**Background**

A company that equips and services glass and panel workshops builds its own handling equipment. In those workshops two people carry large sheets from stacks to the cutting and edging tables. The company needs a column-mounted pneumatic balancing manipulator with a vacuum frame, so that one operator can move a flat sheet by hand. It will build 50 a year.

**Goals**

- Lift 80 kg at a working pressure of 5 bar.
- Hold smooth, airtight sheets from 2.1 × 0.8 m to 2.44 × 1.22 m.
- Pick up and set down with the sheet's top face anywhere from 100 to 1,400 mm above the floor, and its centre 2.0 m from the column's axis.
- Work through 300° round the column, and turn the sheet by 180° at that reach.
- Keep the sheet level within 2°.
- Raise it at 0.3 m/s or more.
- Last one million rated lifts.

**Constraints**

- The only supply is shop air of 6 bar; there is no electricity at the spot. The machine works indoors, in dust.
- The base may take 650 × 650 mm of concrete floor. Headroom is 3.4 m. Opposite the load, nothing may reach more than 800 mm from the column's axis.
- The machine may weigh 600 kg.
- When stopped, or when the air fails, it must stay put against a push of 50 N at the sheet's centre. The sheet must stay held for two minutes, and the operator must still be able to lower it.
- A leak at any one suction point must not drop the sheet.
- If the sheet is lost suddenly, the empty machine may rise by no more than 200 mm.
- This is a middle-priced product: cost matters, but comes after safety and life.

# The design

**What the sheet asks of the arm**

The payload at the end of a 1.5 m lifting link asks 80 × 9.81 × 1.5 = 1,177 N·m. I estimate the elbow, forearm and vacuum frame at 89 kg. At a full reach of 2.5 m the column sees about 3.4 kN·m, net of the counterweight. That moment turns with the arm, so the column's seams are loaded both ways.

**Keeping a wide sheet level without a motor**

| Choice | Taken | Set aside, and why |
|---|---|---|
| Lifting | Parallelogram arm on a column | Rope balancer: a rope cannot resist an off-centre sheet. Mast and carriage: its guides would carry the whole moment of arm and load, and the hand would feel their friction |
| Reach | 1,500 mm links, 1,000 mm level forearm | One 2,500 mm link: it cannot fold to work near the column |
| Lift drive | Two 100 mm cylinders and a counterweight | Two of 125 mm without it: 1.56 times the air. One of 160 mm: 1.28 times |
| Suction | Eight cups in two circuits | One circuit: a single open cup loses the sheet |

The links' pins are 140 mm apart at both ends, so the elbow stays upright. The forearm then swings level, and its angle does not change the balance.

The top pin stands 2,170 mm above the floor. The cup lips hang 470 + 949 mm below the elbow's top pin, at 751 mm with the arm level. From −28.5° to +32° they travel from 36 to 1,546 mm.

**Lift: cylinders against dead weight**

At 5 bar each cylinder's rod side pulls 0.5 × π/4 × (100² − 25²) = 3,680 N. Two of them, 320 mm behind the pivot, give 2,356 N·m. Without drums the rated load would ask about 2,740 N·m. Two solid steel drums of 58.5 kg, 528 mm behind the pivot, take off 117 × 9.81 × 0.528 = 606 N·m. That leaves about 2,130 N·m, or 90%.

At the top of the lift the cylinders' lever falls to 267 mm, but the load's lever falls too, and the share is about 92%. The empty arm floats at about 2 bar and the rated sheet at 4.5 bar. A guard stops the machine below 4.7 bar.

The upper link is box tube of 63.5 × 57 mm with a 7.9 mm wall. Where the tail plates end, the payload bends it with 80 × 9.81 × 1.22 m / 23.7 cm³ = 40 MPa. With the forearm straight out, the pull that keeps the elbow upright, 785 N × 1,000 / 140 = 5.6 kN, adds 3.6 MPa.

**Three swivels that hold when parked**

Each hub has two taper roller bearings set back to back. In the slew hub they stand 120 mm apart, so 3.4 kN·m puts at most 28 kN on each. The column, 139.7 mm across with a 7.9 mm wall, sees 3.4 kN·m / 102 cm³ = 33 MPa. Its top flange has a 40 mm neck, which keeps the seam away from the flange's own bending.

| Axis | 50 N at the sheet's centre asks | Brake gives at 5 bar |
|---|---|---|
| Slew | 125 N·m | 2 × 0.45 × 1,756 N × 0.120 m = 190 N·m |
| Elbow | 50 N·m | 2 × 0.45 × 932 N × 0.0925 m = 78 N·m |
| Swivel | none | 0.45 × 932 N × 0.120 m = 50 N·m |

The slew brake has two pistons on one rod. A single piston would give about 100 N·m, which is too little. The slew and elbow discs float 0.6 mm on sleeves, so that both pads bite. On those two axes a tooth on the disc meets a lever between polyurethane buffers. The swivel's tooth meets a fixed lug.

**Link pins**

Each link eye holds two full-complement needle bearings on a 25 mm pin. With the forearm across the arm I estimate up to 27 kN on one. Bronze rings take the side thrust. The pin caps pull the fork's cheeks against a stack of sleeves, inner rings and their spacer, so the link keeps 0.6 mm of side play however tight the screws are.

**Holding the sheet, and losing it**

Inside its lip a cup is 136 mm across, and holds 0.06 × 14,500 mm² = 870 N at −60 kPa. Four cups, one circuit, hold 3.5 kN against 785 N. Each circuit has cups at both ends of the frame and on both sides. Each frame rail is welded tight and is its circuit's 1.8 l reservoir.

When a sheet is lost, 1,177 N·m are suddenly left over. Dump valves at the cylinders' ports blow off the driving air, and overspeed valves choke the other side.

**Pieces for fifty machines a year**

No piece repeats often enough to pay for a casting pattern or a press tool. The shapes are therefore plate outlines, cut tube and turned parts.

| Pieces | Material | Process and what it asks |
|---|---|---|
| Links, forearm, column, frame | S355 | Sawn tube, welded; closed tubes need vent holes |
| Plate flanges, cheeks, brackets, brake bars | S355 | Laser-cut; holes too small for the beam are drilled |
| Housings | S355 | Turned; seats masked from paint |
| Slew and elbow spindles, head pins | 42CrMo4 | Turned and ground |
| Tool spindle, elbow and cylinder pins | C45 | Turned and ground |
| Thrust rings | Phosphor bronze | Turned and pressed in |
| Counterweights, pin caps | S235 | Turned |
| Cup holders | Aluminium 6061 | Turned, flats and port milled |
| Boxes and covers | DC01, 1.5 mm | Laser-cut and folded; corners relieved |

Both links are welded in one jig on mandrels 1,500 mm apart, because unequal links would tilt the sheet.

Bought parts include the ISO 15552 lift cylinders, brake cylinders, bearings, seals, valves, regulators, ejectors, cups and fittings.

**Air lines through a moving arm**

Shop air passes a check valve, tank, filter-regulator and lockable shut-off valve to the cabinet on the post. One 18 mm sleeved bundle runs through the lower link, loops at the elbow, passes through the forearm and drops to the vacuum box and handle. Every hole it passes in a tube has a grommet. A half-litre reserve feeds only the brakes and the signal air.

**Assembly and service**

1. Anchor the floor plate; level and shim the column.
2. Fit the slew disc, the finished hub, the head and its brake, then the fork.
3. Slide in the links and pin them; fit the limit rod and cylinders.
4. Hang the elbow, forearm and vacuum frame.
5. Fit the counterweight, cabinet and tank; draw in the hoses and set the pressures.

The hubs and link eyes have grease nipples. Each valve panel comes off its four studs in one piece.

**Check against the brief**

| Target | Verdict |
|---|---|
| 80 kg at 5 bar | Not shown yet: the 8% in hand at the top of the lift rests on my 89 kg estimate and leaves out friction; the arm has to be weighed and the lift tested |
| Sheet sizes | Met: the cups cover 1,839 × 660 mm |
| 100 to 1,400 mm high, 2.0 m out | Met: 36 to 1,546 mm, at least 2.27 m |
| 300° and 180° | Met: about 350° each |
| Level within 2° | To be tested; I estimate 0.8° of twist with the forearm across |
| 0.3 m/s | To be tested; it takes about 310 Nl/min |
| One million lifts | Upper link's 44 MPa swing is modest for a weld that may take about 70 MPa (EN 1993-1-9, detail 56, before its safety factor). The column is not shown: a sheet carried half round swings its seams by up to 66 MPa. These, the link eyes, pins and bearings must be worked out, then tested |
| Air only, in dust | Met on air: no part is electrical. Hubs and link pins are sealed; the open brakes' grip is to be tested with dust on the discs |
| Base, headroom, rear reach | Met: 575 mm square, 3.01 m, 683 mm |
| 600 kg | Estimated at 535 kg; to be weighed |
| Holds against 50 N | Met by calculation on the swivels at first: 60 N at the sheet's centre, as filling the brakes and their hoses, which I estimate at 0.09 l, takes the reserve from 4.7 to 4.0 bar; **missed** once it has leaked away; **missed** on the lift, as trapped air is springy: at the top, 50 N shifts a rated sheet by about 40 mm, friction aside |
| Two minutes without air | To be tested; a leak of 0.2 Nl/min takes 22 kPa |
| Lowering without air | To be tested; a bleed line passes the blocking valves by |
| One leaking cup | Met by calculation |
| Rise of 200 mm at most | **Missed**: I estimate 240 mm, or 350 mm if the sheet is torn off |
| Middle price | Not costed; bought parts and shop hours have to be priced before release |

A rod lock could shorten that rise, but there is none, so nobody may lean over the frame. The loop's outer side stands 35 mm inside the edge of a centred 1.22 m sheet, which makes this rule matter. The disc brakes are for parking: air puts them on, so they let go once the reserve has leaked away, and from 0.5 m/s a rated sheet may run on by about 0.27 m. A sheet of another weight needs the load regulator reset by hand. With the elbow folded at the top of the lift, its brake clears the lower link by only about 6 mm, and by about 1 mm when the end stop's buffer is fully pressed. That is too little for a welded arm, so the teeth on the elbow disc must be moved to stop it sooner.

Before release the lift needs a device that keeps both rises under 200 mm and holds the stopped arm against 50 N, yet lets a held sheet be lowered without shop air. Springs must put the slew and elbow brakes on, and air must let them off, without raising the elbow's caliper toward the lower link; the model that follows has neither yet.

design.py (build123d, millimetres) builds the pieces and their assembly, and ends with product, the parts list, where each made piece names the folder of its shop programs. Its other words: bodies: what moves as one, the first standing still; joins: how the copies of a body hold; joints: a tree, each at 0 in the pose drawn; stops: copies that meet at the end of a range; loops: pins that close a linkage; springs: their two ends; cables: drawn only; order: each copy with the way it comes from, and how far; show: about six seconds of the product at work; stands: false if it is held, hung or bolted down; mounted: what a wall, door or bench holds; yearly: how many are made in a year; spec: the ratings, loads, sizes and flows of such a product; drives: what moves each axis; tools: tool points with their payload; tolerances: datums, sizes and fits that matter, by piece. Part 1 of 5:

FILE: design.py
"""Column-mounted pneumatic balancing manipulator with an eight-cup vacuum frame, rated 80 kg at 5 bar."""

import math
from collections import namedtuple

from build123d import *


# ---- Stock plate and sheet
SHEET, CAP_SHEET, PANEL = 1.52, 1.9, 3.04
PLATE_5, PLATE_6, PLATE_8, PLATE_10, PLATE_13, PLATE_16, PLATE_19 = 4.76, 6.35, 7.94, 9.53, 12.7, 15.88, 19.05
CLEAR = {4: 4.5, 5: 5.5, 6: 6.6, 8: 9, 10: 11, 12: 13.5, 16: 18}  # clearance holes
VENT = 4  # lets the air out of a tube that is welded shut

# ---- Axes
PIVOT_Z, PIN_SPACING = 2170, 140
ARM, FOREARM, FOREARM_DROP = 1500, 1000, 470
TAIL, LIMIT_X, WEIGHT_X = 320, 165, 528  # from the top pivot to the rod pin, the limit rod and the counterweight
LIFT_DOWN, LIFT_UP, ELBOW_SWING = -28.5, 32, 150  # 1510 of lift: from the floor to the end of the cylinders' stroke
SLEW, LIFT, ELBOW, SWIVEL = -17, -4, -96.5, 116.5
PAYLOAD, BAR, LINE_BAR, GUARD_BAR = 80, 5, 5.5, 4.7  # at the cylinders; behind the filter; the least at which the machine runs

# ---- Base and column
FLOOR, ANCHOR_AT, ANCHOR_UP = 575, 255, 44
FOOT, FOOT_R, FOOT_SCREW_AT, JACK_AT, FOOT_GAP, DRAIN = 435, 35, 178, 150, 6, 20
SHIM_D = 40  # once the column is level, shims fill the gap under each of the foot's screws
FOOT_Z = PLATE_19 + FOOT_GAP
COLUMN_D, COLUMN_WALL = 139.7, 7.938
COLUMN_NECK = 40  # the top flange's neck keeps the seam clear of the flange's bending; it is bevelled, welded through and dressed flush
GUSSET_H, GUSSET_FOOT, GUSSET_TOP = 268, 112, 20
HEAD_Z, FORK_Z = 1260, 1933  # the slew spindle's face; the head fork's floor

# ---- Disc brakes: z = 0 on the disc's face under the shoe, x outward
BRAKE_BORE, BRAKE_E, BRAKE_LEN, BRAKE_TG, BRAKE_ROD, BRAKE_WH = 50, 65.5, 65, 46.5, 20, 8  # a reinforced rod takes the shoe's drag
BRAKE_GAP, ANVIL_GAP, LINING_D, LINING_T, SHOE_H, SHOE_THREAD, SHOE_STUD, SHOE_RELIEF = 2, 0.2, 26, 4, 15, 10, 13, 3
BRAKE_REACH = BRAKE_GAP + LINING_T + SHOE_H + BRAKE_WH + BRAKE_LEN
BRAKE_PORT, BRAKE_CAP = 9, 16  # from the cylinder's rear face
# For each number of pistons: their thickness, their stroke and the wall between. The slew brake has two on one rod
BRAKE_STAGES = {1: (15, 15, 0), 2: (10, 5, 6)}
BRAKE_SPRING = 50  # newtons that the return spring takes off the thrust
BASE_T, BAR_T, ANVIL_T, DISC_T = PLATE_13, PLATE_16, PLATE_16, PLATE_8
BASE_FROM, BASE_R, BAR_FROM, BAR_TO, BAR_UNDER = -35, 14, 34, 70, 2
# The bars hook in behind the disc and their heels are cut away, so that the folded elbow's caliper passes under the raised link
BAR_NOSE, BAR_HEEL = 6, (28, 20)
ANVIL_W, ANVIL_NOSE, ANVIL_TAIL, ANVIL_SCREWS, TAP_DEEP = 58, 13.5, 100, (15, 35), 18
BLOCK_FROM, BLOCK_TO, BLOCK_W, SLEW_BLOCK_T, ELBOW_BLOCK_T = 58, 122, 50.8, 22.225, 28.575
BLOCK_SCREWS = [(x, y) for x in (72, 108) for y in (-16, 16)]
DISC_FLOAT, SLEEVE_PLAY = 0.6, 0.3  # between two pads the disc floats on sleeves round the flange bolts, so that both bite
DISC_ROOM = DISC_T + DISC_FLOAT
PAD_H, PAD_THREAD, PAD_STUD, PAD_ADJUST = 4, 12, 26, 1.5  # the anvil's pad is screwed up to the disc and locked
PAD_SLOT = (1.6, 2)  # for a screwdriver, in the end of its stud
PAD_Z = -DISC_T - ANVIL_GAP - LINING_T
ANVIL_Z = PAD_Z - PAD_H - PAD_ADJUST - ANVIL_T
PAD_INSET, TOOTH_W, TOOTH_H, TOOTH_ROOT = 15, 12, 14, 4
# At the end of its swing a tooth on the rim meets a lever on the anvil, which gives between two buffers
STOP_OUT, LEVER_NOSE, LEVER_NECK, LEVER_PIVOT, LEVER_HUB, LEVER_BORE, LEVER_T = 7, 12, 30, 85, 28, 16.5, PLATE_19
STOP_BUFFER_D, STOP_BUFFER_L, STOP_BUFFER_STUD, STOP_BUFFER_AT = 30, 20, 13, (52, -2)
STOP_PIN, STOP_PIN_SHANK, STOP_PIN_TIGHT, STOP_PIN_HEAD, STOP_PIN_L = 16, 14, 0.03, (22, 4), 22.5
LEVER_W = ANVIL_W - 2 * STOP_BUFFER_L
TOOL_STOP_W, TOOL_STOP_TIP, TOOL_STOP_OVER, TOOL_STOP_GAP = 38, 11, 3, 4.5  # the swivel's tooth meets a lug under the forearm
TOOL_BRAKE_AT, SUPPORT_FROM, SUPPORT_TO, SUPPORT_OUT = (907, -76), 780, 850, 110

# ---- Swivel hubs: z = 0 on the spindle's flange face, +z into the housing
Taper = namedtuple("Taper", "name bore od t b cw corner roller n angle grams")
Hub = namedtuple("Hub", "bearing flange_d flange_t root bolt circle angles seal_d seal_w body_d shoulder second face end "
                        "rim_d rim_root rim_circle nut_d nut_t pitch disc_d sleeve port_angle")
SIX = tuple(range(30, 360, 60))
SLEW_FACE = BRAKE_REACH + BASE_T + SLEW_BLOCK_T - DISC_FLOAT / 2
ELBOW_FACE = BRAKE_REACH + BASE_T + ELBOW_BLOCK_T - PLATE_13 - DISC_FLOAT / 2
SLEW_HUB = Hub(Taper("32014", 70, 110, 25, 25, 19, 1.5, 9.8, 25, 16, (270, 570)),
               flange_d=200, flange_t=20, root=5, bolt=12, circle=176, angles=SIX, seal_d=85, seal_w=12, body_d=COLUMN_D, shoulder=100,
               second=156, face=SLEW_FACE, end=184, rim_d=210, rim_root=5, rim_circle=176, nut_d=92, nut_t=15, pitch=2, disc_d=270,
               sleeve=30, port_angle=-60)
ELBOW_HUB = Hub(Taper("32009", 45, 75, 20, 20, 15.5, 1, 7.2, 23, 15, (105, 225)),
                flange_d=140, flange_t=15, root=3, bolt=8, circle=116, angles=(50, 90, 130, 230, 270, 310),
                seal_d=55, seal_w=8, body_d=88, shoulder=68, second=77, face=ELBOW_FACE, end=ELBOW_FACE,
                rim_d=156, rim_root=4, rim_circle=134, nut_d=65, nut_t=11, pitch=1.5, disc_d=215, sleeve=16, port_angle=90)
TOOL_HUB = Hub(Taper("32006", 30, 55, 17, 17, 13, 1, 5.9, 19, 16, (56, 114)),
               flange_d=150, flange_t=12, root=2, bolt=8, circle=128, angles=SIX, seal_d=40, seal_w=7, body_d=78, shoulder=49,
               second=65, face=104, end=104, rim_d=0, rim_root=0, rim_circle=0, nut_d=45, nut_t=9, pitch=1.5, disc_d=270,
               sleeve=0, port_angle=60)
HUB_GAP, RIM_T, SLEW_SPIGOT, PILOT_D, PILOT_H, PILOT_PLAY, SLEW_BORE = 2, 12, 123, 50, 8, 0.4, 20
TOOL_PILOT_H = 16  # this pilot passes through the brake disc, and centres the post's flange too
SLEW_NOSE = 120
RELIEF_W, SHAFT_TIGHT, BORE_TIGHT = 4, 0.015, 0.03  # seats m5 and N7
# Each housing has an M6 side port. In the two whose nut lies inside, a key reaches the nut's locking screw through it
SLEW_PORT_Z, NUT_SCREW_ANGLE = 88, 45
GREASE_CAP_IN, GREASE_CAP_H, GREASE_CAP_WALL, GREASE_CAP_OVER = 7, 18, 1.2, 0.2  # closes the slew hub inside the column
ELBOW_RIM_ANGLES, ELBOW_SPIGOT_H = tuple(range(0, 360, 60)), 12
TOOL_CAP_T, TOOL_CAP_SPIGOT, TOOL_CAP_CIRCLE, TOOL_CAP_ANGLES, TOOL_CAP_SINK = 12, 4, 66.5, (0, 120, 240), (8, 5)
HOSE_EYE_ANGLE, HOSE_EYE_OUT, HOSE_EYE_THREAD = -80, 68, 11  # leads the supply tube past the slew flanges
SADDLE_FROM, SADDLE_L = 120, 89  # from the tool axis to the forearm tube's end; the saddle's tips are left blunt for the weld

# ---- Head
BEAM_W, BEAM_H, BEAM_WALL, TONGUE_W = 50.8, 69.85, 4, 64
BASE_PIN_X, BASE_PIN_Z, LUG_W, LUG_TOP, WEB_H = 287, 1352, 56, 22, 55
HEAD_CHEEK_W, HEAD_CHEEK_UP, HEAD_CHEEK_CUT, FORK_WEB_H = 123, 97, (16, 42), 44
DOWEL, DOWEL_L, DOWEL_TIGHT, DOWEL_PLAY, DOWEL_ANGLES = 10, 24, 0.03, 0.2, (0, 180)  # locate the fork on the post
LIMIT_W, LIMIT_H, LIMIT_Z, LIMIT_NOSE, LIMIT_HOLE_X, LIMIT_HOLE = 57, 125, 1745, 205, 160, 21
LIMIT_SCREWS, LIMIT_RIB, LIMIT_ARM_T = (28, 66, 50), (38, 75), PLATE_19  # across, apart, height of their middle; the rib's legs
LIMIT_ROD_L, LIMIT_ROD_IN, BUFFER_D, BUFFER_T = 425, 24, 40, 8

# ---- Parallelogram
LINK_H, LINK_W = 63.5, 57.15
LINK_WALL, UPPER_WALL, LINK_CORNER = 6.35, 7.938, 1.5  # hot-finished tube, its corners in walls; the upper link carries the lift's moment
# The eyes are bored first. Both links are then welded in one jig, on mandrels that stand parallel and ARM apart within 0.1
EYE_NOSE, EYE_BACK = 30, 60
TAIL_H, TAIL_FRONT, TAIL_TIP, TAIL_CLEAR, SLEEVE_D, SLEEVE_WALL = 88, 280, 34, 50, 38.1, 6.35
HOSE_HOLE, LINK_HOSE_AT, FOREARM_HOSE_AT = 34, (215, 1280), (15, 735)
PIN_D, SMALL_PIN_D, PIN_PLAY, PIN_SHORT, PIN_THREAD = 25, 20, 0.02, 1.4, 20
BASE_PIN_LONG = 1  # nothing solid lies between the cylinder lugs, so this pin's caps seat on the pin itself
# Full-complement needle bearings NAV4905: with the forearm across the arm each bears up to 27 kN
NEEDLE_OD, NEEDLE_RACE, NEEDLE_W, NEEDLES = 42, 30, 17, 34
# A bronze ring is pressed into each side of an eye. It is the bearings' shoulder, holds their seal and bears on the fork
THRUST_D, THRUST_L, THRUST_T, THRUST_SPIGOT, THRUST_TIGHT, FORK_PLAY = 48, 15, 3, 3, 0.05, 0.6
# Two sleeves, the inner rings and their spacer fill the fork. The caps clamp this stack, and the link keeps its side play
# The cheeks are welded on a gauge block that is 0.1 wider than the stack
PIN_SLEEVE_PLAY, PIN_SEAL_D, PIN_SEAL_W, PIN_SEAL_SEAT, LIP_PRESS = 0.15, 37, 4, 4.2, 0.4
STACK_PLAY, GREASE_GROOVE, GREASE_HOLE = 0.4, (6, 1.5), 4  # from the eye's nipple the grease passes the outer spacer
SPACER_L = LINK_W - 2 * (THRUST_SPIGOT + NEEDLE_W) - STACK_PLAY
BEARING_SPAN = SPACER_L + 2 * NEEDLE_W
HEAD_GAP, ELBOW_GAP = LINK_W + 2 * THRUST_L + FORK_PLAY, LINK_W + 2 * THRUST_T + FORK_PLAY
CAP_D, SMALL_CAP_D, CAP_T = 42, 30, 7
WEIGHT_D, WEIGHT_L, WEIGHT_BORE, WEIGHT_SHAFT = 214, 210, 24.5, 23.812
ELBOW_CHEEK_W, ELBOW_CHEEK_UP, ELBOW_CHEEK_CUT = 94, 37, (18, 18)
FOREARM_BACK, DOUBLER_L, DOUBLER_H = 50, 240, 48

# ---- Lift cylinders, ISO 15552, with MP4 rear eyes and ISO 12240-4 rod ends
CYL_BORE, CYL_STROKE, CYL_E, CYL_L8, CYL_CAP, CYL_TG, CYL_FLUTES, CYL_Y = 100, 330, 112, 138, 36, 89, 62, 58
CYL_COLLAR, CYL_COLLAR_H, CYL_ROD, CYL_WH, CYL_KK, CYL_AM = 55, 38, 25, 51, 20, 40
CYL_RIB = (5, 36)  # a flat rib runs along each side of the barrel
CYL_BODY = CYL_L8 + CYL_STROKE
CLEVIS_FL, CLEVIS_T, CLEVIS_W, CLEVIS_R, CLEVIS_PLAY = 41, 12, 60, 21, 0.5
RodEnd = namedtuple("RodEnd", "d width eye_w eye_d ball h thread neck flats hexagon")
ROD_END, LIMIT_END = RodEnd(20, 25, 18, 46, 34.93, 77, 33, 27.5, 30, 10), RodEnd(16, 21, 15, 38, 28.58, 64, 28, 22, 22, 8)

# ---- Vacuum frame: z = 0 on the forearm's centre line
POST, POST_WALL, CENTRE_W, FRAME, FRAME_WALL, FRAME_Z = 63.5, 3, 76.2, 38.1, 2, -800
RAIL_Y, END_X, STUB_X, FRAME_HALF, CUP_Y, MANIFOLD_X = 85, 812, 312, 290, 255, 120
RAIL_PORT_X, RAIL_PORT, SOCKET_D, SOCKET_L = 230, 6, 16, 12  # each rail is welded tight, and is one circuit's vacuum reservoir of 1.8 l
STOP_SCREW_IN, STOP_SCREW_PILOT = 7, 3.4  # under each tube's end a screw's head keeps the slider on; its hole vents the tube in welding
SLIDER, SLIDER_WALL, SLIDER_L, KNOB_STUD = 44.45, 2.5, 45, 12
SLIDER_OFF = (SLIDER - FRAME) / 2 - SLIDER_WALL  # it hangs on its tube, and its knob draws it to one side
GUIDE_D, GUIDE_L, GUIDE_UP, GUIDE_BORE, GUIDE_DEEP, GUIDE_ROOM, GUIDE_ROOF, GUIDE_HOLE = 22, 74, 30, 16.3, 55, 13.5, 6, 8.5
# a spring in the guide lets each cup float
STEM_D, STEM_OUT, STEM_STUD, STEM_RELIEF, STEM_SHANK, STEM_THREAD, FLOAT = 15.875, 52, 16, 3, 8, 16, 35
SPRING_D, SPRING_WIRE, SPRING_COILS, SPRING_FREE = 12.5, 0.8, 9, 52
SPRING_L = GUIDE_L - GUIDE_ROOF - GUIDE_DEEP + FLOAT
HOLDER_D, HOLDER_H, HOLDER_FLATS, HOLDER_PORT, HOLDER_PORT_Z, HOLDER_WAY = 62, 36, 54, 9, 16, 5
CUP_D, CUP_DOME, CUP_H, CUP_STUD = 150, 104, 16, 12
BOARD, BOARD_OFF, BOARD_TURN = (2440, 1130, 25), (112, -70), -2

# ---- Handle
HANDLE_SIDE, HANDLE_Y, HANDLE_Z, HANDLE_ARM, HANDLE_BAR, HANDLE_WALL = -90, -562, -293, 25.4, 31.75, 2
HANDLE_ARM_WALL, HANDLE_FOOT_L, HANDLE_SCREWS = 3, 80, 56  # the foot is screwed to a pad on the rail
HANDLE_PAD_LAP = 22  # welded all round, the pad laps onto the centre tube, whose webs take the handle's moment off the rail
LOOP_W, LOOP_H, LOOP_R, LOOP_D = 480, 296, 40, 25.4  # on the centre line
BUTTON_X, BUTTON_PROUD, BUTTON_ROWS, BUTTON_HOLE = 144, 16, (60, 22, -16), 12.3
BOX_LUG_H, BOX_LUG_Z = 16, 74

# ---- Folded boxes: z = 0 on the outside of the floor
Case = namedtuple("Case", "w h d")
CABINET, VACUUM_BOX, BUTTON_BOX = Case(260, 350, 145), Case(260, 305, 108), Case(95, 185, 76)
BEND_R, CORNER_RELIEF, CORNER_GAP, RIM, RIM_PLAY, RIM_SCREW, TAPPING_PILOT, TAPPING_CLEAR = 1.52, 1.5, 0.2, 22, 0.3, 14, 3.2, 4.8
CABINET_Z, VACUUM_BOX_Z, STRAP_H, STRAP_SCREWS, PANEL_MARGIN, STANDOFF = 1595, -603, 38, 210, 10, 8
STUD_FLATS, STUD_IN, STUD_OUT = 13, 7, 12  # four spacer studs screw each box to its straps, and its panel hangs on them
GLAND_PLAY, CABINET_GLAND_Z, TOP_GLAND_Z, SIDE_GLAND_Z, GROMMET_HOLE, GROMMET_X, GROMMET_Z = 0.5, 100, 68, 55, 18, 33, 20
EXHAUST_D, EXHAUST_AT, EXHAUST_Z = 8, (-100, -80, -60, -40, -20), 60  # in the boxes' bottoms, for spent air and the whistle's sound
CABINET_GLANDS = {"arm": (-80, 1), "lift": (90, 1), "bleed": (50, 1), "pilot": (20, 1), "dump": (-10, 1),
                  "supply": (45, -1), "brake": (95, -1), "rise": (12, -1)}  # x, top or bottom
VACUUM_TOP_GLAND, VACUUM_SIDE_GLAND, GAUGE_AT = -10, -72, (92, 33)
FILTER_AT, FILTER_OFF, SHUT_OFF = (20, 75), 35, 40  # on the cabinet's side: height, depth; its axis from the wall; the valve's size
TANK_D, TANK_L, TANK_Z, TANK_OFF, TANK_SCREWS, TANK_PORTS, TANK_SEAM, TANK_BOSS = 90, 324, 1594, 55, 390, (75, -42), 26, 8

# ---- Hoses
BUNDLE, SLEEVE, HANDLE_BRANCH, BRANCH, VACUUM_TUBE, PILOT_TUBE = 18, 16, 13, 10, 8, 4
TUBE_BEND = 3.2  # the radius to which a tube is laid, in its diameters
Gland = namedtuple("Gland", "thread flats height nut_flats nut_t hose")
LARGE_GLAND, SMALL_GLAND, PILOT_GLAND = Gland(25, 30, 30, 32, 6, BUNDLE), Gland(20, 25, 27, 26, 6, BRANCH), Gland(12, 15, 21, 18, 5,
                                                                                                                  PILOT_TUBE)
GLANDS = {"Large": LARGE_GLAND, "Small": SMALL_GLAND, "Pilot": PILOT_GLAND}
GLAND_THREAD, GROMMET_LIP = 9, 2
TIE_W, TIE_T, RAIL_TIES, END_TIE, HANDLE_TIES = 4.8, 1.2, (430, 660), 150, (250, 370)

# ---- Air units: size, distance of their two M5 holes along y, push-in ports on the front (x, y, tube)
# A port whose name ends in "on" is the second mouth of a twin fitting in the port of that name, and passes that line on; "on 2" is a third.
Unit = namedtuple("Unit", "w h d holes ports")
MANIFOLD = Unit(24, 110, 24, 90, {"feed": (0, 0, VACUUM_TUBE)})
MANIFOLD_OUT, MANIFOLD_IN, MANIFOLD_RAIL = 26, (-5, 15), 41  # its side ports: toward its own end, toward the other end, for the rail
FEED = Unit(28, 140, 26, 120, {"in": (0, -58, 10), "relay": (0, -36, 10), "arm": (0, -16, 8), "reserve": (0, 2, 6), "load": (0, 20, 6),
                               "empty": (0, 38, 6), "guard": (0, 56, 6)})
REGULATOR = Unit(50, 46, 50, 30, {"in": (14, 0, 6), "out": (-14, 0, 6)})
LOAD_REGULATOR = Unit(50, 120, 40, 90, {"in": (14, 8, 6), "out": (-14, 8, 6)})
RELAY = Unit(66, 56, 60, 36, {"in": (-20, -10, 10), "out": (20, -10, 10), "pilot": (0, 16, 4)})
SELECTOR = Unit(26, 110, 34, 60, {"set": (0, -46, 4), "load": (0, -22, 6), "out": (0, -4, 4), "empty": (0, 14, 6), "reset": (0, 34, 4),
                                  "reset on": (0, 46, 4)})
SHUTTLE = Unit(20, 50, 20, 30, {"either": (0, -16, 4), "out": (0, 0, 4), "or": (0, 16, 4)})
SUPPORT = Unit(34, 56, 30, 30, {"sense": (0, -18, 4), "in": (-7, 0, 4), "in on": (7, 0, 4), "supported": (-7, 18, 4), "hanging": (7, 18, 4)})
LOWERING = Unit(24, 70, 30, 40, {"in": (0, -24, 4), "in on": (0, -12, 4), "pilot": (0, 24, 4)})
RESERVE = Unit(62, 200, 62, 176, {"in": (0, -88, 6), "brakes": (-18, 88, 6), "guard": (0, 88, 4), "signal": (18, 88, 4)})
GUARD = Unit(30, 56, 30, 30, {"sense": (0, -18, 6), "in": (0, 2, 4), "out": (0, 18, 4)})
RUN_VALVE = Unit(24, 80, 30, 40, {"pilot": (0, -30, 4), "in": (0, -4, 4), "run": (0, 12, 4), "tripped": (0, 28, 4)})
BRAKE_VALVE = Unit(24, 96, 34, 40, {"out": (0, -36, 8), "out on": (0, -20, 6), "in": (0, 0, 6), "pilot": (0, 24, 4), "pilot on": (0, 38, 4)})
RISE_SENSOR = Unit(40, 60, 30, 40, {"sense": (0, -20, 4), "in": (0, 0, 4), "out": (-7, 20, 4), "out on": (7, 20, 4)})
TRIP_VALVE = Unit(54, 32, 20, 18, {"hanging": (-18, -7, 4), "hanging on": (-18, 7, 4), "out": (0, 0, 4), "lost": (18, 0, 4)})
SUCTION_VALVE = Unit(24, 110, 34, 40, {"reset": (0, -48, 4), "out on": (0, -30, 6), "out": (0, -16, 6), "in": (0, 4, 8), "in on": (0, 20, 4),
                                       "set": (0, 48, 4)})
EJECTOR = Unit(30, 150, 40, 120, {"in": (0, 60, 6), "release": (0, 32, 4), "release on": (0, 20, 4), "gauge": (0, 0, 4),
                                  "sheet": (0, -16, 4), "sense": (0, -32, 4), "cups": (0, -58, VACUUM_TUBE)})
SENSOR = Unit(34, 56, 30, 30, {"sense": (0, -18, 4), "in": (0, 0, 4), "out": (0, 18, 4)})
INTERLOCK = Unit(30, 56, 20, 30, {"vacuum": (-7, -18, 4), "vacuum on": (7, -18, 4), "out": (0, 0, 4), "load": (0, 18, 4)})
WHISTLE = Unit(24, 70, 30, 30, {"in": (0, -22, 4), "vacuum": (0, -2, 4), "no sheet": (0, 14, 4), "no sheet on": (-6, 26, 4),
                                "no sheet on 2": (6, 26, 4)})
WHISTLE_STORE = Unit(62, 200, 62, 176, {"in": (0, -88, 4), "out": (0, 88, 4)})
PORT_H, PORT_DEEP = 10, 8
# The load regulator's knob and gauge stand out through the cabinet's cover: y on the regulator, height, hole in the cover
LOAD_KNOB, LOAD_GAUGE = (-34, 156, 34), (38, 118, 42)
RESERVOIR_D, RESERVOIR_END = 61, 24
CABINET_UNITS = {"feed": ("Air manifold", FEED, -10, 50), "empty": ("Regulator", REGULATOR, 65, -100),
                 "load": ("Load regulator", LOAD_REGULATOR, -25, -90), "selector": ("Selector", SELECTOR, 20, -80),
                 "relay": ("Relay", RELAY, 80, 10), "shuttle": ("Shuttle valve", SHUTTLE, -40, 50),
                 "support": ("Support sensor", SUPPORT, 55, 95), "lowering": ("Lowering valve", LOWERING, 30, 25),
                 "reserve": ("Air reserve", RESERVE, -85, -25), "guard": ("Pressure guard", GUARD, -100, 110),
                 "run": ("Run valve", RUN_VALVE, -40, 120), "latch": ("Shuttle valve", SHUTTLE, -70, 125),
                 "brakes": ("Brake valve", BRAKE_VALVE, 20, 110), "rise": ("Rise sensor", RISE_SENSOR, 97, 95),
                 "trip": ("Trip valve", TRIP_VALVE, 64, 145), "fault": ("Shuttle valve", SHUTTLE, -40, -2)}
VACUUM_UNITS = {"ejector 1": ("Ejector", EJECTOR, 35, 50), "ejector 2": ("Ejector", EJECTOR, 100, 10),
                "suction": ("Suction valve", SUCTION_VALVE, 65, 45),
                "vacuum 1": ("Vacuum valve", SENSOR, 0, 40), "vacuum 2": ("Vacuum valve", SENSOR, -70, -110),
                "sheet 1": ("Sheet sensor", SENSOR, 0, -80), "sheet 2": ("Sheet sensor", SENSOR, 40, -95),
                "interlock": ("Load interlock", INTERLOCK, -35, -100), "shuttle": ("Shuttle valve", SHUTTLE, 5, 115),
                "whistle": ("Whistle valve", WHISTLE, -100, 0), "store": ("Whistle reserve", WHISTLE_STORE, -55, 40)}
# The hand valves have their ports on one side: here x runs away from the panel
TWO_PORTS = Unit(30, 22, 20, 0, {"in": (-7, 0, 4), "out": (7, 0, 4)})
BRAKE_TOGGLE = Unit(30, 22, 20, 0, {"in": (-7, 5.5, 4), "in on": (-7, -5.5, 4), "out": (7, 0, 4)})
LOAD_TOGGLE = Unit(30, 22, 20, 0, {"in": (7, 0, 4), "load": (-7, 5.5, 4), "lower": (-7, -5.5, 4)})
HAND_VALVES = {-1: {"brake": ("Brake toggle", BRAKE_TOGGLE), "button": ("Button valve", TWO_PORTS), "load": ("Load toggle", LOAD_TOGGLE)},
               1: {"suction": ("Suction toggle", TWO_PORTS), "button": ("Button valve", TWO_PORTS)}}  # in the left and the right box, from the top
Fitting = namedtuple("Fitting", "thread pitch length flats body height reach tube")
SMALL_ELBOW, LARGE_ELBOW = Fitting(9.73, 0.907, 6, 13, 15, 15, 23.5, 8), Fitting(16.66, 1.337, 9, 19, 21, 19, 29, 10)  # G1/8, G3/8
G_QUARTER, G_HALF = 13.16, 20.96
BLOCKING_PORT, BLOCKING_PILOT, BLOCKING_BLEED, BLOCKING_L = (26, 22), (20, 45), (22, 18), 52  # the blocking valve's ports: along x, along z
BLEED_ORIFICE = 1
Fuse = namedtuple("Fuse", "thread pitch length flats height bore")  # a valve that shuts itself when too much air passes
BURST_VALVE, OVERSPEED_VALVE = Fuse(LARGE_ELBOW.thread, LARGE_ELBOW.pitch, 9, 22, 34, 9), Fuse(G_HALF, 1.814, 11, 24, 24, 12)
# The overspeed valve's fixed throttle: across, long; its tapping on the cylinder's side of that: along x, along z
CAP_THROTTLE, CAP_TAPPING = (4.5, 3), (22, 6)
# Each blocking valve has a G1/2 cross port on the cylinder's side of its seat, with a dump valve in the outer end and a plug in the inner
CROSS_PORT_D, CROSS_PORT_OUT, G_HALF_L, DUMP_BORE = 26, 25, 11, 13
DUMP_BODY, DUMP_EXHAUST, DUMP_PILOT = (32, 48), (26, 74), (26, 30)  # across, and where each ends; the pilot port: along x, along z
TOGGLE_LEAN, TEE_ARM = 12, 2.4  # a tee's arms in tube diameters
GAUGE_D, GAUGE_UP, GAUGE_FRONT, GAUGE_FOOT, GAUGE_PORTS, GAUGE_HOLE = 62, 52, 18, (44, 26, 18), 24, 10.2

# ---- Sizes that follow
LOW, HIGH = (Align.CENTER, Align.CENTER, Align.MIN), (Align.CENTER, Align.CENTER, Align.MAX)
COLUMN_R = COLUMN_D / 2
COLUMN_FROM, COLUMN_TO = FOOT_Z + PLATE_19, HEAD_Z - SLEW_FACE - DISC_ROOM - PLATE_13
POST_FROM, POST_TO = HEAD_Z + PLATE_13, FORK_Z - 2 * PLATE_13
LUG_INNER, LUG_OUTER = CYL_Y - CLEVIS_W / 2 - CLEVIS_PLAY - PLATE_13, CYL_Y + CLEVIS_W / 2 + CLEVIS_PLAY
BASE_SPAN, TAIL_SPAN = 2 * (LUG_OUTER + PLATE_13), 2 * CYL_Y + ROD_END.width
BEAM_END = BASE_PIN_X - LUG_W / 2 - PLATE_10
TAIL_OUT, LINK_FLAT = LINK_W / 2 + PLATE_13, LINK_W - 2 * LINK_CORNER * LINK_WALL
ELBOW_SPINDLE_Z = LINK_H / 2 + PLATE_13  # from the forearm's centre line
ELBOW_FLOOR = FOREARM_DROP - ELBOW_SPINDLE_Z - ELBOW_FACE - DISC_ROOM - PLATE_13  # the elbow fork's floor below its top pin
TOOL_SPINDLE_Z = LINK_H / 2 + PLATE_10 - BRAKE_REACH
TOOL_POST_TOP = TOOL_SPINDLE_Z - DISC_T - PLATE_13
TOOL_STOP_R = TOOL_HUB.disc_d / 2 + TOOL_STOP_GAP
RAIL_L, RAIL_GAP = 2 * END_X - FRAME, 2 * RAIL_Y - FRAME
STUB_L = FRAME_HALF - RAIL_Y - FRAME / 2
BOX_POST_L = VACUUM_BOX_Z + VACUUM_BOX.h / 2 - FRAME_Z + FRAME / 2
CYL_PORTS = (CYL_CAP / 2, CYL_BODY - CYL_CAP / 2)
STEM_SHOULDER, STEM_TOP = STEM_OUT + GUIDE_DEEP - FLOAT, STEM_OUT + GUIDE_L + 11
HANDLE_FOOT_Z = FRAME_Z + FRAME / 2 + PLATE_10
HANDLE_POST_L, HANDLE_ARM_L = HANDLE_Z - HANDLE_FOOT_Z - PLATE_8, -RAIL_Y - HANDLE_Y - HANDLE_BAR / 2  # to the middle of the mitre
GAUGE_FACE = Plane((0, 5 - GAUGE_FRONT, GAUGE_UP), (1, 0, 0), (0, -1, 0))
PANEL_TOP = SHEET + STANDOFF + PANEL
BOX_LUG_W = LOOP_W / 2 - LOOP_D / 2 - BUTTON_X - BUTTON_BOX.w / 2

# ---- Standard fasteners: across flats or head diameter, height
HEX_HEAD = {8: (13, 5.3), 12: (18, 7.5)}
NUT = {6: (10, 5.2), 8: (13, 6.8), 12: (18, 10.8), 16: (24, 14.8)}
NYLON_TOP = {6: 7, 8: 9.2, 12: 14.4, 16: 19.6}
THIN_NUT = {12: (18, 6), 16: (24, 8), 20: (30, 10)}
WASHER_D, WASHER_T = 30, 3  # ISO 7089 M16
WELD_NUT = (11, 5)  # DIN 929 M6
SOCKET_HEAD = {4: (7, 3), 5: (8.5, 4), 8: (13, 6), 10: (16, 8), 16: (24, 14)}  # head, key
SUNK_HEAD = 17.92  # ISO 10642 M8


def polar(radius, degrees):
    return radius * math.cos(math.radians(degrees)), radius * math.sin(math.radians(degrees))


def bolt_circle(diameter, angles):
    return [polar(diameter / 2, a) for a in angles]


def square_of_eight(half):
    return [(x, y) for x in (-half, 0, half) for y in (-half, 0, half) if x or y]


def corners(across, along):
    return [(x * across / 2, y * along / 2) for x in (-1, 1) for y in (-1, 1)]


def facing(x, y, z, way):
    """A place at x, y, z whose z axis points along way."""
    z_dir, across = Vector(way), Vector(0, 1, 0) if abs(way[0]) > 0.9 else Vector(1, 0, 0)
    return Plane((x, y, z), across - z_dir * across.dot(z_dir), z_dir).location


def half_section(points):
    """Half the section of a round piece, as (r, z) corners. A third number breaks that corner: a chamfer, or if negative a radius."""
    with BuildSketch() as section:
        Polygon(*[p[:2] for p in points], align=None)
        for r, z, size in (p for p in points if len(p) > 2):
            corner = section.vertices().sort_by_distance((r, z, 0))[0]
            chamfer(corner, size) if size > 0 else fillet(corner, -size)
    return Plane.XZ * section.sketch


def box_section(w, h, wall, corner=2):
    with BuildSketch() as section:
        RectangleRounded(w, h, corner * wall)
        RectangleRounded(w - 2 * wall, h - 2 * wall, (corner - 1) * wall, mode=Mode.SUBTRACT)
    return section.sketch


def box_tube(w, h, wall, length, holes=(), corner=2):
    """A length of box tube along z. holes: (way, z, diameter), each through the wall that faces that way."""
    with BuildPart() as tube:
        extrude(box_section(w, h, wall, corner), amount=length)
        for way, z, d in holes:
            with Locations(facing(0, 0, z, way)):
                Cylinder(d / 2, max(w, h), align=LOW, mode=Mode.SUBTRACT)
    return tube.part


def round_tube(d, bore, length, edge=0):
    with BuildPart() as tube:
        Cylinder(d / 2, length, align=LOW)
        Cylinder(bore / 2, length, align=LOW, mode=Mode.SUBTRACT)
        if edge:
            chamfer(tube.edges().filter_by(GeomType.CIRCLE), edge)
    return tube.part


def flange(d, bore, circle, angles, bolt, dowel=0):
    with BuildPart() as plate:
        with BuildSketch():
            Circle(d / 2)
            Circle(bore / 2, mode=Mode.SUBTRACT)
            with Locations(*bolt_circle(circle, angles)):
                Circle(CLEAR[bolt] / 2, mode=Mode.SUBTRACT)
            if dowel:
                with Locations(*bolt_circle(circle, DOWEL_ANGLES)):
                    Circle(dowel / 2, mode=Mode.SUBTRACT)
        extrude(amount=PLATE_13)
    return plate.part


# ======== Base and column

def make_floor_plate():
    with BuildPart() as plate:
        with BuildSketch():
            RectangleRounded(FLOOR, FLOOR, 2)
            with Locations(*square_of_eight(ANCHOR_AT)):
                Circle(CLEAR[16] / 2, mode=Mode.SUBTRACT)
            with Locations(*square_of_eight(FOOT_SCREW_AT)):
                Circle(16 / 2, mode=Mode.SUBTRACT)  # M16
        extrude(amount=PLATE_19)
    return plate.part


def make_foot_plate():
    with BuildPart() as plate:
        with BuildSketch():
            RectangleRounded(FOOT, FOOT, FOOT_R)
            Circle(DRAIN / 2, mode=Mode.SUBTRACT)  # vents the column
            with Locations(*square_of_eight(FOOT_SCREW_AT)):
                Circle(CLEAR[16] / 2, mode=Mode.SUBTRACT)
            with GridLocations(2 * JACK_AT, 2 * JACK_AT, 2, 2):
                Circle(12 / 2, mode=Mode.SUBTRACT)  # M12 levelling screws
        extrude(amount=PLATE_19)
    return plate.part


def make_column():
    return round_tube(COLUMN_D, COLUMN_D - 2 * COLUMN_WALL, COLUMN_TO - COLUMN_NECK - COLUMN_FROM)


def make_column_flange():
    """z = 0 under its rim."""
    hub, bore = SLEW_HUB, (SLEW_SPIGOT + PILOT_PLAY) / 2
    with BuildPart() as ring:
        revolve(half_section([(bore, -COLUMN_NECK), (COLUMN_R, -COLUMN_NECK), (COLUMN_R, 0, -hub.rim_root), (hub.rim_d / 2, 0, 1),
                              (hub.rim_d / 2, PLATE_13, 1), (bore, PLATE_13, 1)]), Axis.Z)
        with Locations(*bolt_circle(hub.rim_circle, SIX)):
            Cylinder(CLEAR[hub.bolt] / 2, PLATE_13, align=LOW, mode=Mode.SUBTRACT)
    return ring.part


def make_gusset():
    with BuildPart() as plate:
        with BuildSketch():
            # the heel clears the column's bead
            Polygon((10, 0), (GUSSET_FOOT, 0), (GUSSET_FOOT, 8), (GUSSET_TOP, GUSSET_H), (0, GUSSET_H), (0, 10), align=None)
        extrude(amount=PLATE_10)
    return plate.part


def make_pipe_flange():
    return flange(SLEW_HUB.rim_d, SLEW_SPIGOT + PILOT_PLAY, SLEW_HUB.rim_circle, SIX, SLEW_HUB.bolt, DOWEL + DOWEL_PLAY)


# ======== Swivel hubs

def first_seat(hub):
    """Where the back of the inner ring nearest the flange lies."""
    return hub.flange_t + HUB_GAP + hub.seal_w + 2


def nut_seat(hub):
    return hub.second + hub.bearing.t


def spindle_end(hub):
    return nut_seat(hub) + hub.nut_t + 3


def spindle(hub, pilot=PILOT_H):
    r, seat, root, relief = hub.bearing.bore / 2, (hub.bearing.bore + SHAFT_TIGHT) / 2, hub.bearing.bore / 2 - 0.75 * hub.pitch, nut_seat(hub) - 2
    with BuildPart() as shaft:
        revolve(half_section([(0, -pilot), (PILOT_D / 2, -pilot, 1), (PILOT_D / 2, 0), (hub.flange_d / 2, 0, 1),
                              (hub.flange_d / 2, hub.flange_t, 1), (hub.seal_d / 2, hub.flange_t, -hub.root),
                              (hub.seal_d / 2, first_seat(hub), 1), (seat, first_seat(hub), -hub.bearing.corner),
                              (seat, relief), (root, relief), (root, relief + RELIEF_W), (r, relief + RELIEF_W),
                              (r, spindle_end(hub), hub.pitch), (0, spindle_end(hub))]), Axis.Z)
        with Locations(*bolt_circle(hub.circle, hub.angles)):
            Cylinder(CLEAR[hub.bolt] / 2, hub.flange_t, align=LOW, mode=Mode.SUBTRACT)
    return shaft.part


def housing_bore(hub):
    """The two seats, and the shoulder between them, from the far end back to the seal's mouth."""
    seat, near = (hub.bearing.od - BORE_TIGHT) / 2, first_seat(hub) + hub.bearing.t
    return [(seat, hub.end, 1), (seat, hub.second), (hub.shoulder / 2, hub.second), (hub.shoulder / 2, near),
            (seat, near), (seat, hub.flange_t + HUB_GAP, 1)]


def side_port(hub):
    z = SLEW_PORT_Z if hub is SLEW_HUB else nut_seat(hub) + hub.nut_t / 2
    return facing(*polar(hub.body_d / 2, hub.port_angle), z, (*polar(1, hub.port_angle), 0))


def hose_eye_seat():
    return facing(*polar(SLEW_HUB.flange_d / 2, -HOSE_EYE_ANGLE), SLEW_HUB.flange_t / 2, (*polar(1, -HOSE_EYE_ANGLE), 0))


def make_slew_spindle():
    with BuildPart() as shaft:
        add(spindle(SLEW_HUB))
        Hole(SLEW_BORE / 2)
        with Locations(hose_eye_seat()):
            Cylinder(8 / 2, HOSE_EYE_THREAD + 4, align=HIGH, mode=Mode.SUBTRACT)  # M8
    return shaft.part


def make_elbow_spindle():
    return spindle(ELBOW_HUB)


def make_tool_spindle():
    return spindle(TOOL_HUB, TOOL_PILOT_H)


def flanged_housing(hub, angles, spigot):
    with BuildPart() as housing:
        revolve(half_section([(hub.body_d / 2, hub.flange_t + HUB_GAP, 1), (hub.body_d / 2, hub.face - RIM_T, -hub.rim_root),
                              (hub.rim_d / 2, hub.face - RIM_T, 1), (hub.rim_d / 2, hub.face, 1),
                              *spigot, *housing_bore(hub)]), Axis.Z)
        with Locations(*[(x, y, hub.face) for x, y in bolt_circle(hub.rim_circle, angles)]):
            Cylinder(CLEAR[hub.bolt] / 2, RIM_T, align=HIGH, mode=Mode.SUBTRACT)
        with Locations(side_port(hub)):
            Cylinder(6 / 2, hub.body_d / 2, align=HIGH, mode=Mode.SUBTRACT)  # M6
    return housing.part


def make_slew_housing():
    # the lower bearing lies inside the column
    pilot_end = SLEW_FACE + DISC_ROOM + PLATE_13 - 1
    return flanged_housing(SLEW_HUB, SIX, [(SLEW_SPIGOT / 2, SLEW_FACE), (SLEW_SPIGOT / 2, pilot_end, 1), (SLEW_NOSE / 2, pilot_end),
                                           (SLEW_NOSE / 2, SLEW_HUB.end, 1)])


def make_elbow_housing():
    return flanged_housing(ELBOW_HUB, ELBOW_RIM_ANGLES, [])


def make_tool_housing():
    hub = TOOL_HUB
    with BuildPart() as housing:
        revolve(half_section([(hub.body_d / 2, hub.flange_t + HUB_GAP, 0.5), (hub.body_d / 2, hub.end, 1), *housing_bore(hub)]), Axis.Z)
        with Locations(*[(x, y, hub.end) for x, y in bolt_circle(TOOL_CAP_CIRCLE, TOOL_CAP_ANGLES)]):
            Cylinder(4 / 2, 13, align=HIGH, mode=Mode.SUBTRACT)  # M4
        with Locations(side_port(hub)):
            Cylinder(6 / 2, hub.body_d / 2, align=HIGH, mode=Mode.SUBTRACT)  # M6
    return housing.part


def make_tool_cap():
    outside, spigot = TOOL_HUB.body_d / 2 + 1, TOOL_HUB.bearing.od / 2 - 0.1
    with BuildPart() as cap:
        revolve(half_section([(6 / 2, -TOOL_CAP_SPIGOT), (spigot, -TOOL_CAP_SPIGOT, 0.5), (spigot, 0), (outside, 0, 1),
                              (outside, TOOL_CAP_T, 1), (6 / 2, TOOL_CAP_T)]), Axis.Z)  # M6 for the nipple
        with Locations(*[(x, y, TOOL_CAP_T) for x, y in bolt_circle(TOOL_CAP_CIRCLE, TOOL_CAP_ANGLES)]):
            CounterBoreHole(CLEAR[4] / 2, TOOL_CAP_SINK[0] / 2, TOOL_CAP_SINK[1])
    return cap.part


def stop_angle(hub):
    """How far short of a tooth's middle the stop lever's nose meets its flank."""
    return math.degrees(math.asin((TOOTH_W + LEVER_NOSE) / 2 / (hub.disc_d / 2 + STOP_OUT)))


def tool_stop_angle():
    """The same for the inner corner of the lug under the forearm."""
    half = TOOL_STOP_TIP / 2
    return math.degrees(math.atan2(half, TOOL_STOP_R) + math.asin(TOOTH_W / 2 / math.hypot(half, TOOL_STOP_R)))


def brake_disc(hub, bore, circle, angles, teeth):
    with BuildPart() as disc:
        with BuildSketch() as outline:
            Circle(hub.disc_d / 2)
            with Locations(*[Rot(0, 0, a) * Pos(hub.disc_d / 2, 0) for a in teeth]):
                RectangleRounded(2 * TOOTH_H, TOOTH_W, 2)
            fillet([root for a in teeth for root in outline.vertices().sort_by_distance((*polar(hub.disc_d / 2, a), 0))[:2]], TOOTH_ROOT)
            Circle((bore + PILOT_PLAY) / 2, mode=Mode.SUBTRACT)
            with Locations(*bolt_circle(circle, angles)):
                Circle((hub.sleeve + SLEEVE_PLAY if hub.sleeve else CLEAR[hub.bolt]) / 2, mode=Mode.SUBTRACT)
        extrude(amount=DISC_T)
    return disc.part


def make_slew_sleeve():
    return round_tube(SLEW_HUB.sleeve, CLEAR[SLEW_HUB.bolt], DISC_ROOM)


def make_elbow_sleeve():
    return round_tube(ELBOW_HUB.sleeve, CLEAR[ELBOW_HUB.bolt], DISC_ROOM)


def make_slew_disc():
    return brake_disc(SLEW_HUB, SLEW_SPIGOT, SLEW_HUB.rim_circle, SIX, [0])


def make_elbow_disc():
    tooth = ELBOW_SWING + stop_angle(ELBOW_HUB)
    return brake_disc(ELBOW_HUB, ELBOW_HUB.bearing.od, ELBOW_HUB.rim_circle, ELBOW_RIM_ANGLES, [tooth, -tooth])


def make_tool_disc():
    return brake_disc(TOOL_HUB, PILOT_D, TOOL_HUB.circle, SIX, [HANDLE_SIDE])


# ======== Brakes

def make_brake_base():
    with BuildPart() as plate:
        with BuildSketch():
            with Locations(((BASE_FROM + BLOCK_TO) / 2, 0)):
                RectangleRounded(BLOCK_TO - BASE_FROM, ANVIL_W + 2 * BAR_T, BASE_R)
            with Locations(*BLOCK_SCREWS):
                Circle(CLEAR[8] / 2, mode=Mode.SUBTRACT)
        extrude(amount=BASE_T)
        with Locations(*[(x, y, BASE_T) for x, y in corners(BRAKE_TG, BRAKE_TG)]):
            CounterSinkHole(CLEAR[8] / 2, SUNK_HEAD / 2, counter_sink_angle=90)
    return plate.part


def make_brake_bar():
    with BuildPart() as bar:
        with BuildSketch() as outline:
            foot, hook = ANVIL_Z - BAR_UNDER, ANVIL_Z + ANVIL_T + BAR_UNDER
            Polygon((BAR_NOSE, foot), (BAR_TO - BAR_HEEL[0], foot), (BAR_TO, foot + BAR_HEEL[1]), (BAR_TO, BRAKE_REACH),
                    (BAR_FROM, BRAKE_REACH), (BAR_FROM, hook), (BAR_NOSE, hook), align=None)
            fillet(outline.vertices().sort_by_distance((BAR_FROM, hook, 0))[0], 3)
            with Locations(*[(x, ANVIL_Z + ANVIL_T / 2) for x in ANVIL_SCREWS]):
                Circle(CLEAR[8] / 2, mode=Mode.SUBTRACT)
            with Locations(STOP_BUFFER_AT):
                Circle(8 / 2, mode=Mode.SUBTRACT)  # M8 for the buffer
        extrude(amount=BAR_T)
    return bar.part

def make_brake_anvil():
    with BuildPart() as anvil:
        with BuildSketch():
            half = ANVIL_W / 2
            Polygon((-ANVIL_NOSE, -LINING_D / 2), (BAR_NOSE, -half), (BAR_TO, -half), (ANVIL_TAIL, -LEVER_HUB / 2),
                    (ANVIL_TAIL, LEVER_HUB / 2), (BAR_TO, half), (BAR_NOSE, half), (-ANVIL_NOSE, LINING_D / 2), align=None)
            with Locations((LEVER_PIVOT, 0)):
                Circle((STOP_PIN_SHANK - STOP_PIN_TIGHT) / 2, mode=Mode.SUBTRACT)
            Circle(PAD_THREAD / 2, mode=Mode.SUBTRACT)  # M12 for the pad
        extrude(amount=ANVIL_T)
        with Locations(*[facing(x, side * half, ANVIL_T / 2, (0, side, 0)) for x in ANVIL_SCREWS for side in (-1, 1)]):
            Cylinder(8 / 2, TAP_DEEP, align=HIGH, mode=Mode.SUBTRACT)  # M8
    return anvil.part


def make_stop_lever():
    nose, shank = PAD_INSET + STOP_OUT, STOP_BUFFER_AT[0] - STOP_BUFFER_D / 2
    with BuildPart() as lever:
        with BuildSketch():
            flank = [(nose, LEVER_NOSE / 2), (LEVER_NECK, LEVER_NOSE / 2), (shank, LEVER_W / 2), (LEVER_PIVOT, LEVER_W / 2)]
            Polygon(*[(x, -y) for x, y in flank], *flank[::-1], align=None)
            with Locations((nose, 0)):
                Circle(LEVER_NOSE / 2)
            with Locations((LEVER_PIVOT, 0)):
                Circle(LEVER_HUB / 2)
                Circle(LEVER_BORE / 2, mode=Mode.SUBTRACT)
        extrude(amount=LEVER_T)
    return lever.part


def make_stop_pin():
    """Its shoulder seats on the anvil at z = 0."""
    head, top = STOP_PIN_HEAD[0] / 2, STOP_PIN_L + STOP_PIN_HEAD[1]
    with BuildPart() as stud:
        revolve(half_section([(0, 0.5 - ANVIL_T), (STOP_PIN_SHANK / 2, 0.5 - ANVIL_T, 0.5), (STOP_PIN_SHANK / 2, 0), (STOP_PIN / 2, 0),
                              (STOP_PIN / 2, STOP_PIN_L), (head, STOP_PIN_L), (head, top, 1), (0, top)]), Axis.Z)
    return stud.part


def lining_carrier(height, d, stud):
    """The lining is bonded to z = 0; the stud has a thread of d, with a relief."""
    core = 0.385 * d
    with BuildPart() as shoe:
        revolve(half_section([(0, 0), (LINING_D / 2, 0, 0.5), (LINING_D / 2, height, 1), (core, height),
                              (core, height + SHOE_RELIEF), (d / 2, height + SHOE_RELIEF),
                              (d / 2, height + stud, 1), (0, height + stud)]), Axis.Z)
    return shoe.part


def make_brake_shoe():
    return lining_carrier(SHOE_H, SHOE_THREAD, SHOE_STUD)


def make_adjusting_pad():
    with BuildPart() as pad:
        add(lining_carrier(PAD_H, PAD_THREAD, PAD_STUD))
        with Locations((0, 0, PAD_H + PAD_STUD)):
            Box(LINING_D, *PAD_SLOT, align=HIGH, mode=Mode.SUBTRACT)
    return pad.part


def brake_block(thickness):
    with BuildPart() as block:
        with BuildSketch():
            with Locations(((BLOCK_FROM + BLOCK_TO) / 2, 0)):
                Rectangle(BLOCK_TO - BLOCK_FROM, BLOCK_W)
        extrude(amount=thickness)
        with Locations(*BLOCK_SCREWS):
            Cylinder(8 / 2, TAP_DEEP, align=LOW, mode=Mode.SUBTRACT)  # M8
    return block.part


def make_slew_brake_block():
    return brake_block(SLEW_BLOCK_T)


def make_elbow_brake_block():
    return brake_block(ELBOW_BLOCK_T)


def make_tool_brake_support():
    with BuildPart() as plate:
        with BuildSketch():
            with Locations(((SUPPORT_FROM + SUPPORT_TO) / 2, (LINK_FLAT / 2 - SUPPORT_OUT) / 2)):
                RectangleRounded(SUPPORT_TO - SUPPORT_FROM, LINK_FLAT / 2 + SUPPORT_OUT, 5)
            with Locations(*[(TOOL_BRAKE_AT[0] - x, TOOL_BRAKE_AT[1] - y) for x, y in BLOCK_SCREWS]):
                Circle(8 / 2, mode=Mode.SUBTRACT)  # M8
        extrude(amount=PLATE_10)
    return plate.part


def make_tool_stop():
    """Across the forearm's underside, with y pointing down."""
    neck = -LINK_H / 2 - TOOL_SPINDLE_Z - TOOL_STOP_OVER
    with BuildPart() as lug:
        with BuildSketch():
            Trapezoid(TOOL_STOP_W, neck, math.degrees(math.atan2(2 * neck, TOOL_STOP_W - TOOL_STOP_TIP)), align=(Align.CENTER, Align.MIN))
            Rectangle(TOOL_STOP_TIP, neck + DISC_T + 2 * TOOL_STOP_OVER, align=(Align.CENTER, Align.MIN))
        extrude(amount=PLATE_13)
    return lug.part


# ======== Head

def make_head_plate():
    """The post's flange, with a tongue under the beam and a foot for the cylinder lugs."""
    with BuildPart() as plate:
        with BuildSketch() as outline:
            Circle(SLEW_HUB.rim_d / 2)
            Rectangle(BASE_PIN_X, TONGUE_W, align=(Align.MAX, Align.CENTER))
            with Locations((-BEAM_END + 5, 0)):
                Rectangle(LUG_W + PLATE_10 + 5, BASE_SPAN + 10, align=(Align.MAX, Align.CENTER))
            fillet(outline.vertices().filter_by(lambda v: abs(v.Y) > 1), 5)
            Circle((PILOT_D + PILOT_PLAY) / 2, mode=Mode.SUBTRACT)
            with Locations(*bolt_circle(SLEW_HUB.circle, SIX)):
                Circle(CLEAR[SLEW_HUB.bolt] / 2, mode=Mode.SUBTRACT)
        extrude(amount=PLATE_13)
    return plate.part


def make_head_post():
    with BuildPart() as post:
        add(round_tube(COLUMN_D, COLUMN_D - 2 * COLUMN_WALL, POST_TO - POST_FROM))
        with Locations(*[facing(0, 0, TANK_Z - POST_FROM + side * TANK_SCREWS / 2, (0, -1, 0)) for side in (-1, 1)]):
            Cylinder(8 / 2, COLUMN_D, align=LOW, mode=Mode.SUBTRACT)  # M8 for the air tank
    return post.part


def make_beam():
    with BuildPart() as beam:
        add(box_tube(BEAM_W, BEAM_H, BEAM_WALL, BEAM_END, [((1, 0, 0), 30, VENT)]))
        with Locations(facing(0, 0, BEAM_END, (0, 1, 0))):
            Cylinder(COLUMN_R, 2 * BEAM_H, mode=Mode.SUBTRACT)  # coped to the post
    return beam.part


def make_cross_web():
    with BuildPart() as plate:
        with BuildSketch():
            Polygon((-BASE_SPAN / 2, 0), (BASE_SPAN / 2, 0), (BASE_SPAN / 2, WEB_H), (TONGUE_W / 2, BEAM_H + 5),
                    (-TONGUE_W / 2, BEAM_H + 5), (-BASE_SPAN / 2, WEB_H), align=None)
        extrude(amount=PLATE_10)
    return plate.part


def make_cylinder_lug():
    with BuildPart() as lug:
        with BuildSketch() as outline:
            with Locations((0, LUG_TOP)):
                Rectangle(LUG_W, BASE_PIN_Z - POST_FROM + LUG_TOP, align=(Align.CENTER, Align.MAX))
            fillet(outline.vertices().group_by(Axis.Y)[-1], 4)
            Circle(SMALL_PIN_D / 2, mode=Mode.SUBTRACT)
        extrude(amount=PLATE_13)
    return lug.part


def make_fork_flange():
    return flange(SLEW_HUB.rim_d, DRAIN, SLEW_HUB.rim_circle, SIX, SLEW_HUB.bolt, DOWEL - DOWEL_TIGHT)


def cheek(width, up, down, cut, thickness):
    """A fork's side, about its upper pin."""
    with BuildPart() as plate:
        with BuildSketch():
            half = width / 2
            Polygon((-half, -down), (half, -down), (half, up - cut[1]), (half - cut[0], up),
                    (cut[0] - half, up), (-half, up - cut[1]), align=None)
            with Locations((0, 0), (0, -PIN_SPACING)):
                Circle(PIN_D / 2, mode=Mode.SUBTRACT)
        extrude(amount=thickness)
    return plate.part


def make_head_cheek():
    return cheek(HEAD_CHEEK_W, HEAD_CHEEK_UP, PIVOT_Z - FORK_Z, HEAD_CHEEK_CUT, PLATE_16)


def make_fork_web():
    with BuildPart() as plate:
        Box(HEAD_GAP, FORK_WEB_H, PLATE_10, align=(Align.CENTER, Align.MIN, Align.MIN))
    return plate.part


def make_fork_bridge():
    """Ties the cheeks' tops."""
    with BuildPart() as plate:
        Box(HEAD_CHEEK_W - 2 * HEAD_CHEEK_CUT[0], HEAD_GAP, PLATE_10, align=LOW)
    return plate.part


def limit_plate(hole, thickness):
    across, apart, middle = LIMIT_SCREWS
    with BuildPart() as plate:
        with BuildSketch():
            RectangleRounded(LIMIT_W, LIMIT_H, 2, align=(Align.CENTER, Align.MIN))
            with Locations(*[(x, middle + y) for x, y in corners(across, apart)]):
                Circle(hole / 2, mode=Mode.SUBTRACT)
        extrude(amount=thickness)
    return plate.part


def make_limit_pad():
    return limit_plate(10, PLATE_13)  # M10


def make_limit_back():
    return limit_plate(CLEAR[10], PLATE_10)


def make_limit_arm():
    root = COLUMN_R + PLATE_13 + PLATE_10
    with BuildPart() as plate:
        with BuildSketch() as outline:
            with Locations((-root, 0)):
                Rectangle(LIMIT_NOSE - root, LIMIT_W - 10, align=(Align.MAX, Align.CENTER))
            fillet(outline.vertices().group_by(Axis.X)[0], 12)
            with Locations((-LIMIT_HOLE_X, 0)):
                Circle(LIMIT_HOLE / 2, mode=Mode.SUBTRACT)
        extrude(amount=LIMIT_ARM_T)
    return plate.part


def make_limit_rib():
    with BuildPart() as plate:
        with BuildSketch():
            Polygon((6, 0), (LIMIT_RIB[0], 0), (LIMIT_RIB[0], 6), (6, LIMIT_RIB[1]), (0, LIMIT_RIB[1]), (0, 6), align=None)
        extrude(amount=PLATE_6)
    return plate.part


# ======== Parallelogram

def make_link_eye():
    with BuildPart() as eye:
        with Locations((-EYE_NOSE, 0)):
            Box(EYE_NOSE + EYE_BACK, LINK_H, LINK_W, align=(Align.MIN, Align.CENTER, Align.CENTER))
        Hole((NEEDLE_OD - BORE_TIGHT) / 2)
        chamfer(eye.edges().filter_by(GeomType.CIRCLE), 0.5)
        with Locations(facing(-EYE_NOSE, 0, 0, (-1, 0, 0))):
            Cylinder(6 / 2, EYE_NOSE, align=HIGH, mode=Mode.SUBTRACT)  # M6 for the nipple
    return eye.part


def make_upper_link():
    return box_tube(LINK_W, LINK_H, UPPER_WALL, ARM - 2 * EYE_BACK, [((0, -1, 0), 60, VENT)], LINK_CORNER)


def make_lower_link():
    return box_tube(LINK_W, LINK_H, LINK_WALL, ARM - 2 * EYE_BACK, [((0, -1, 0), x - EYE_BACK, HOSE_HOLE) for x in LINK_HOSE_AT], LINK_CORNER)
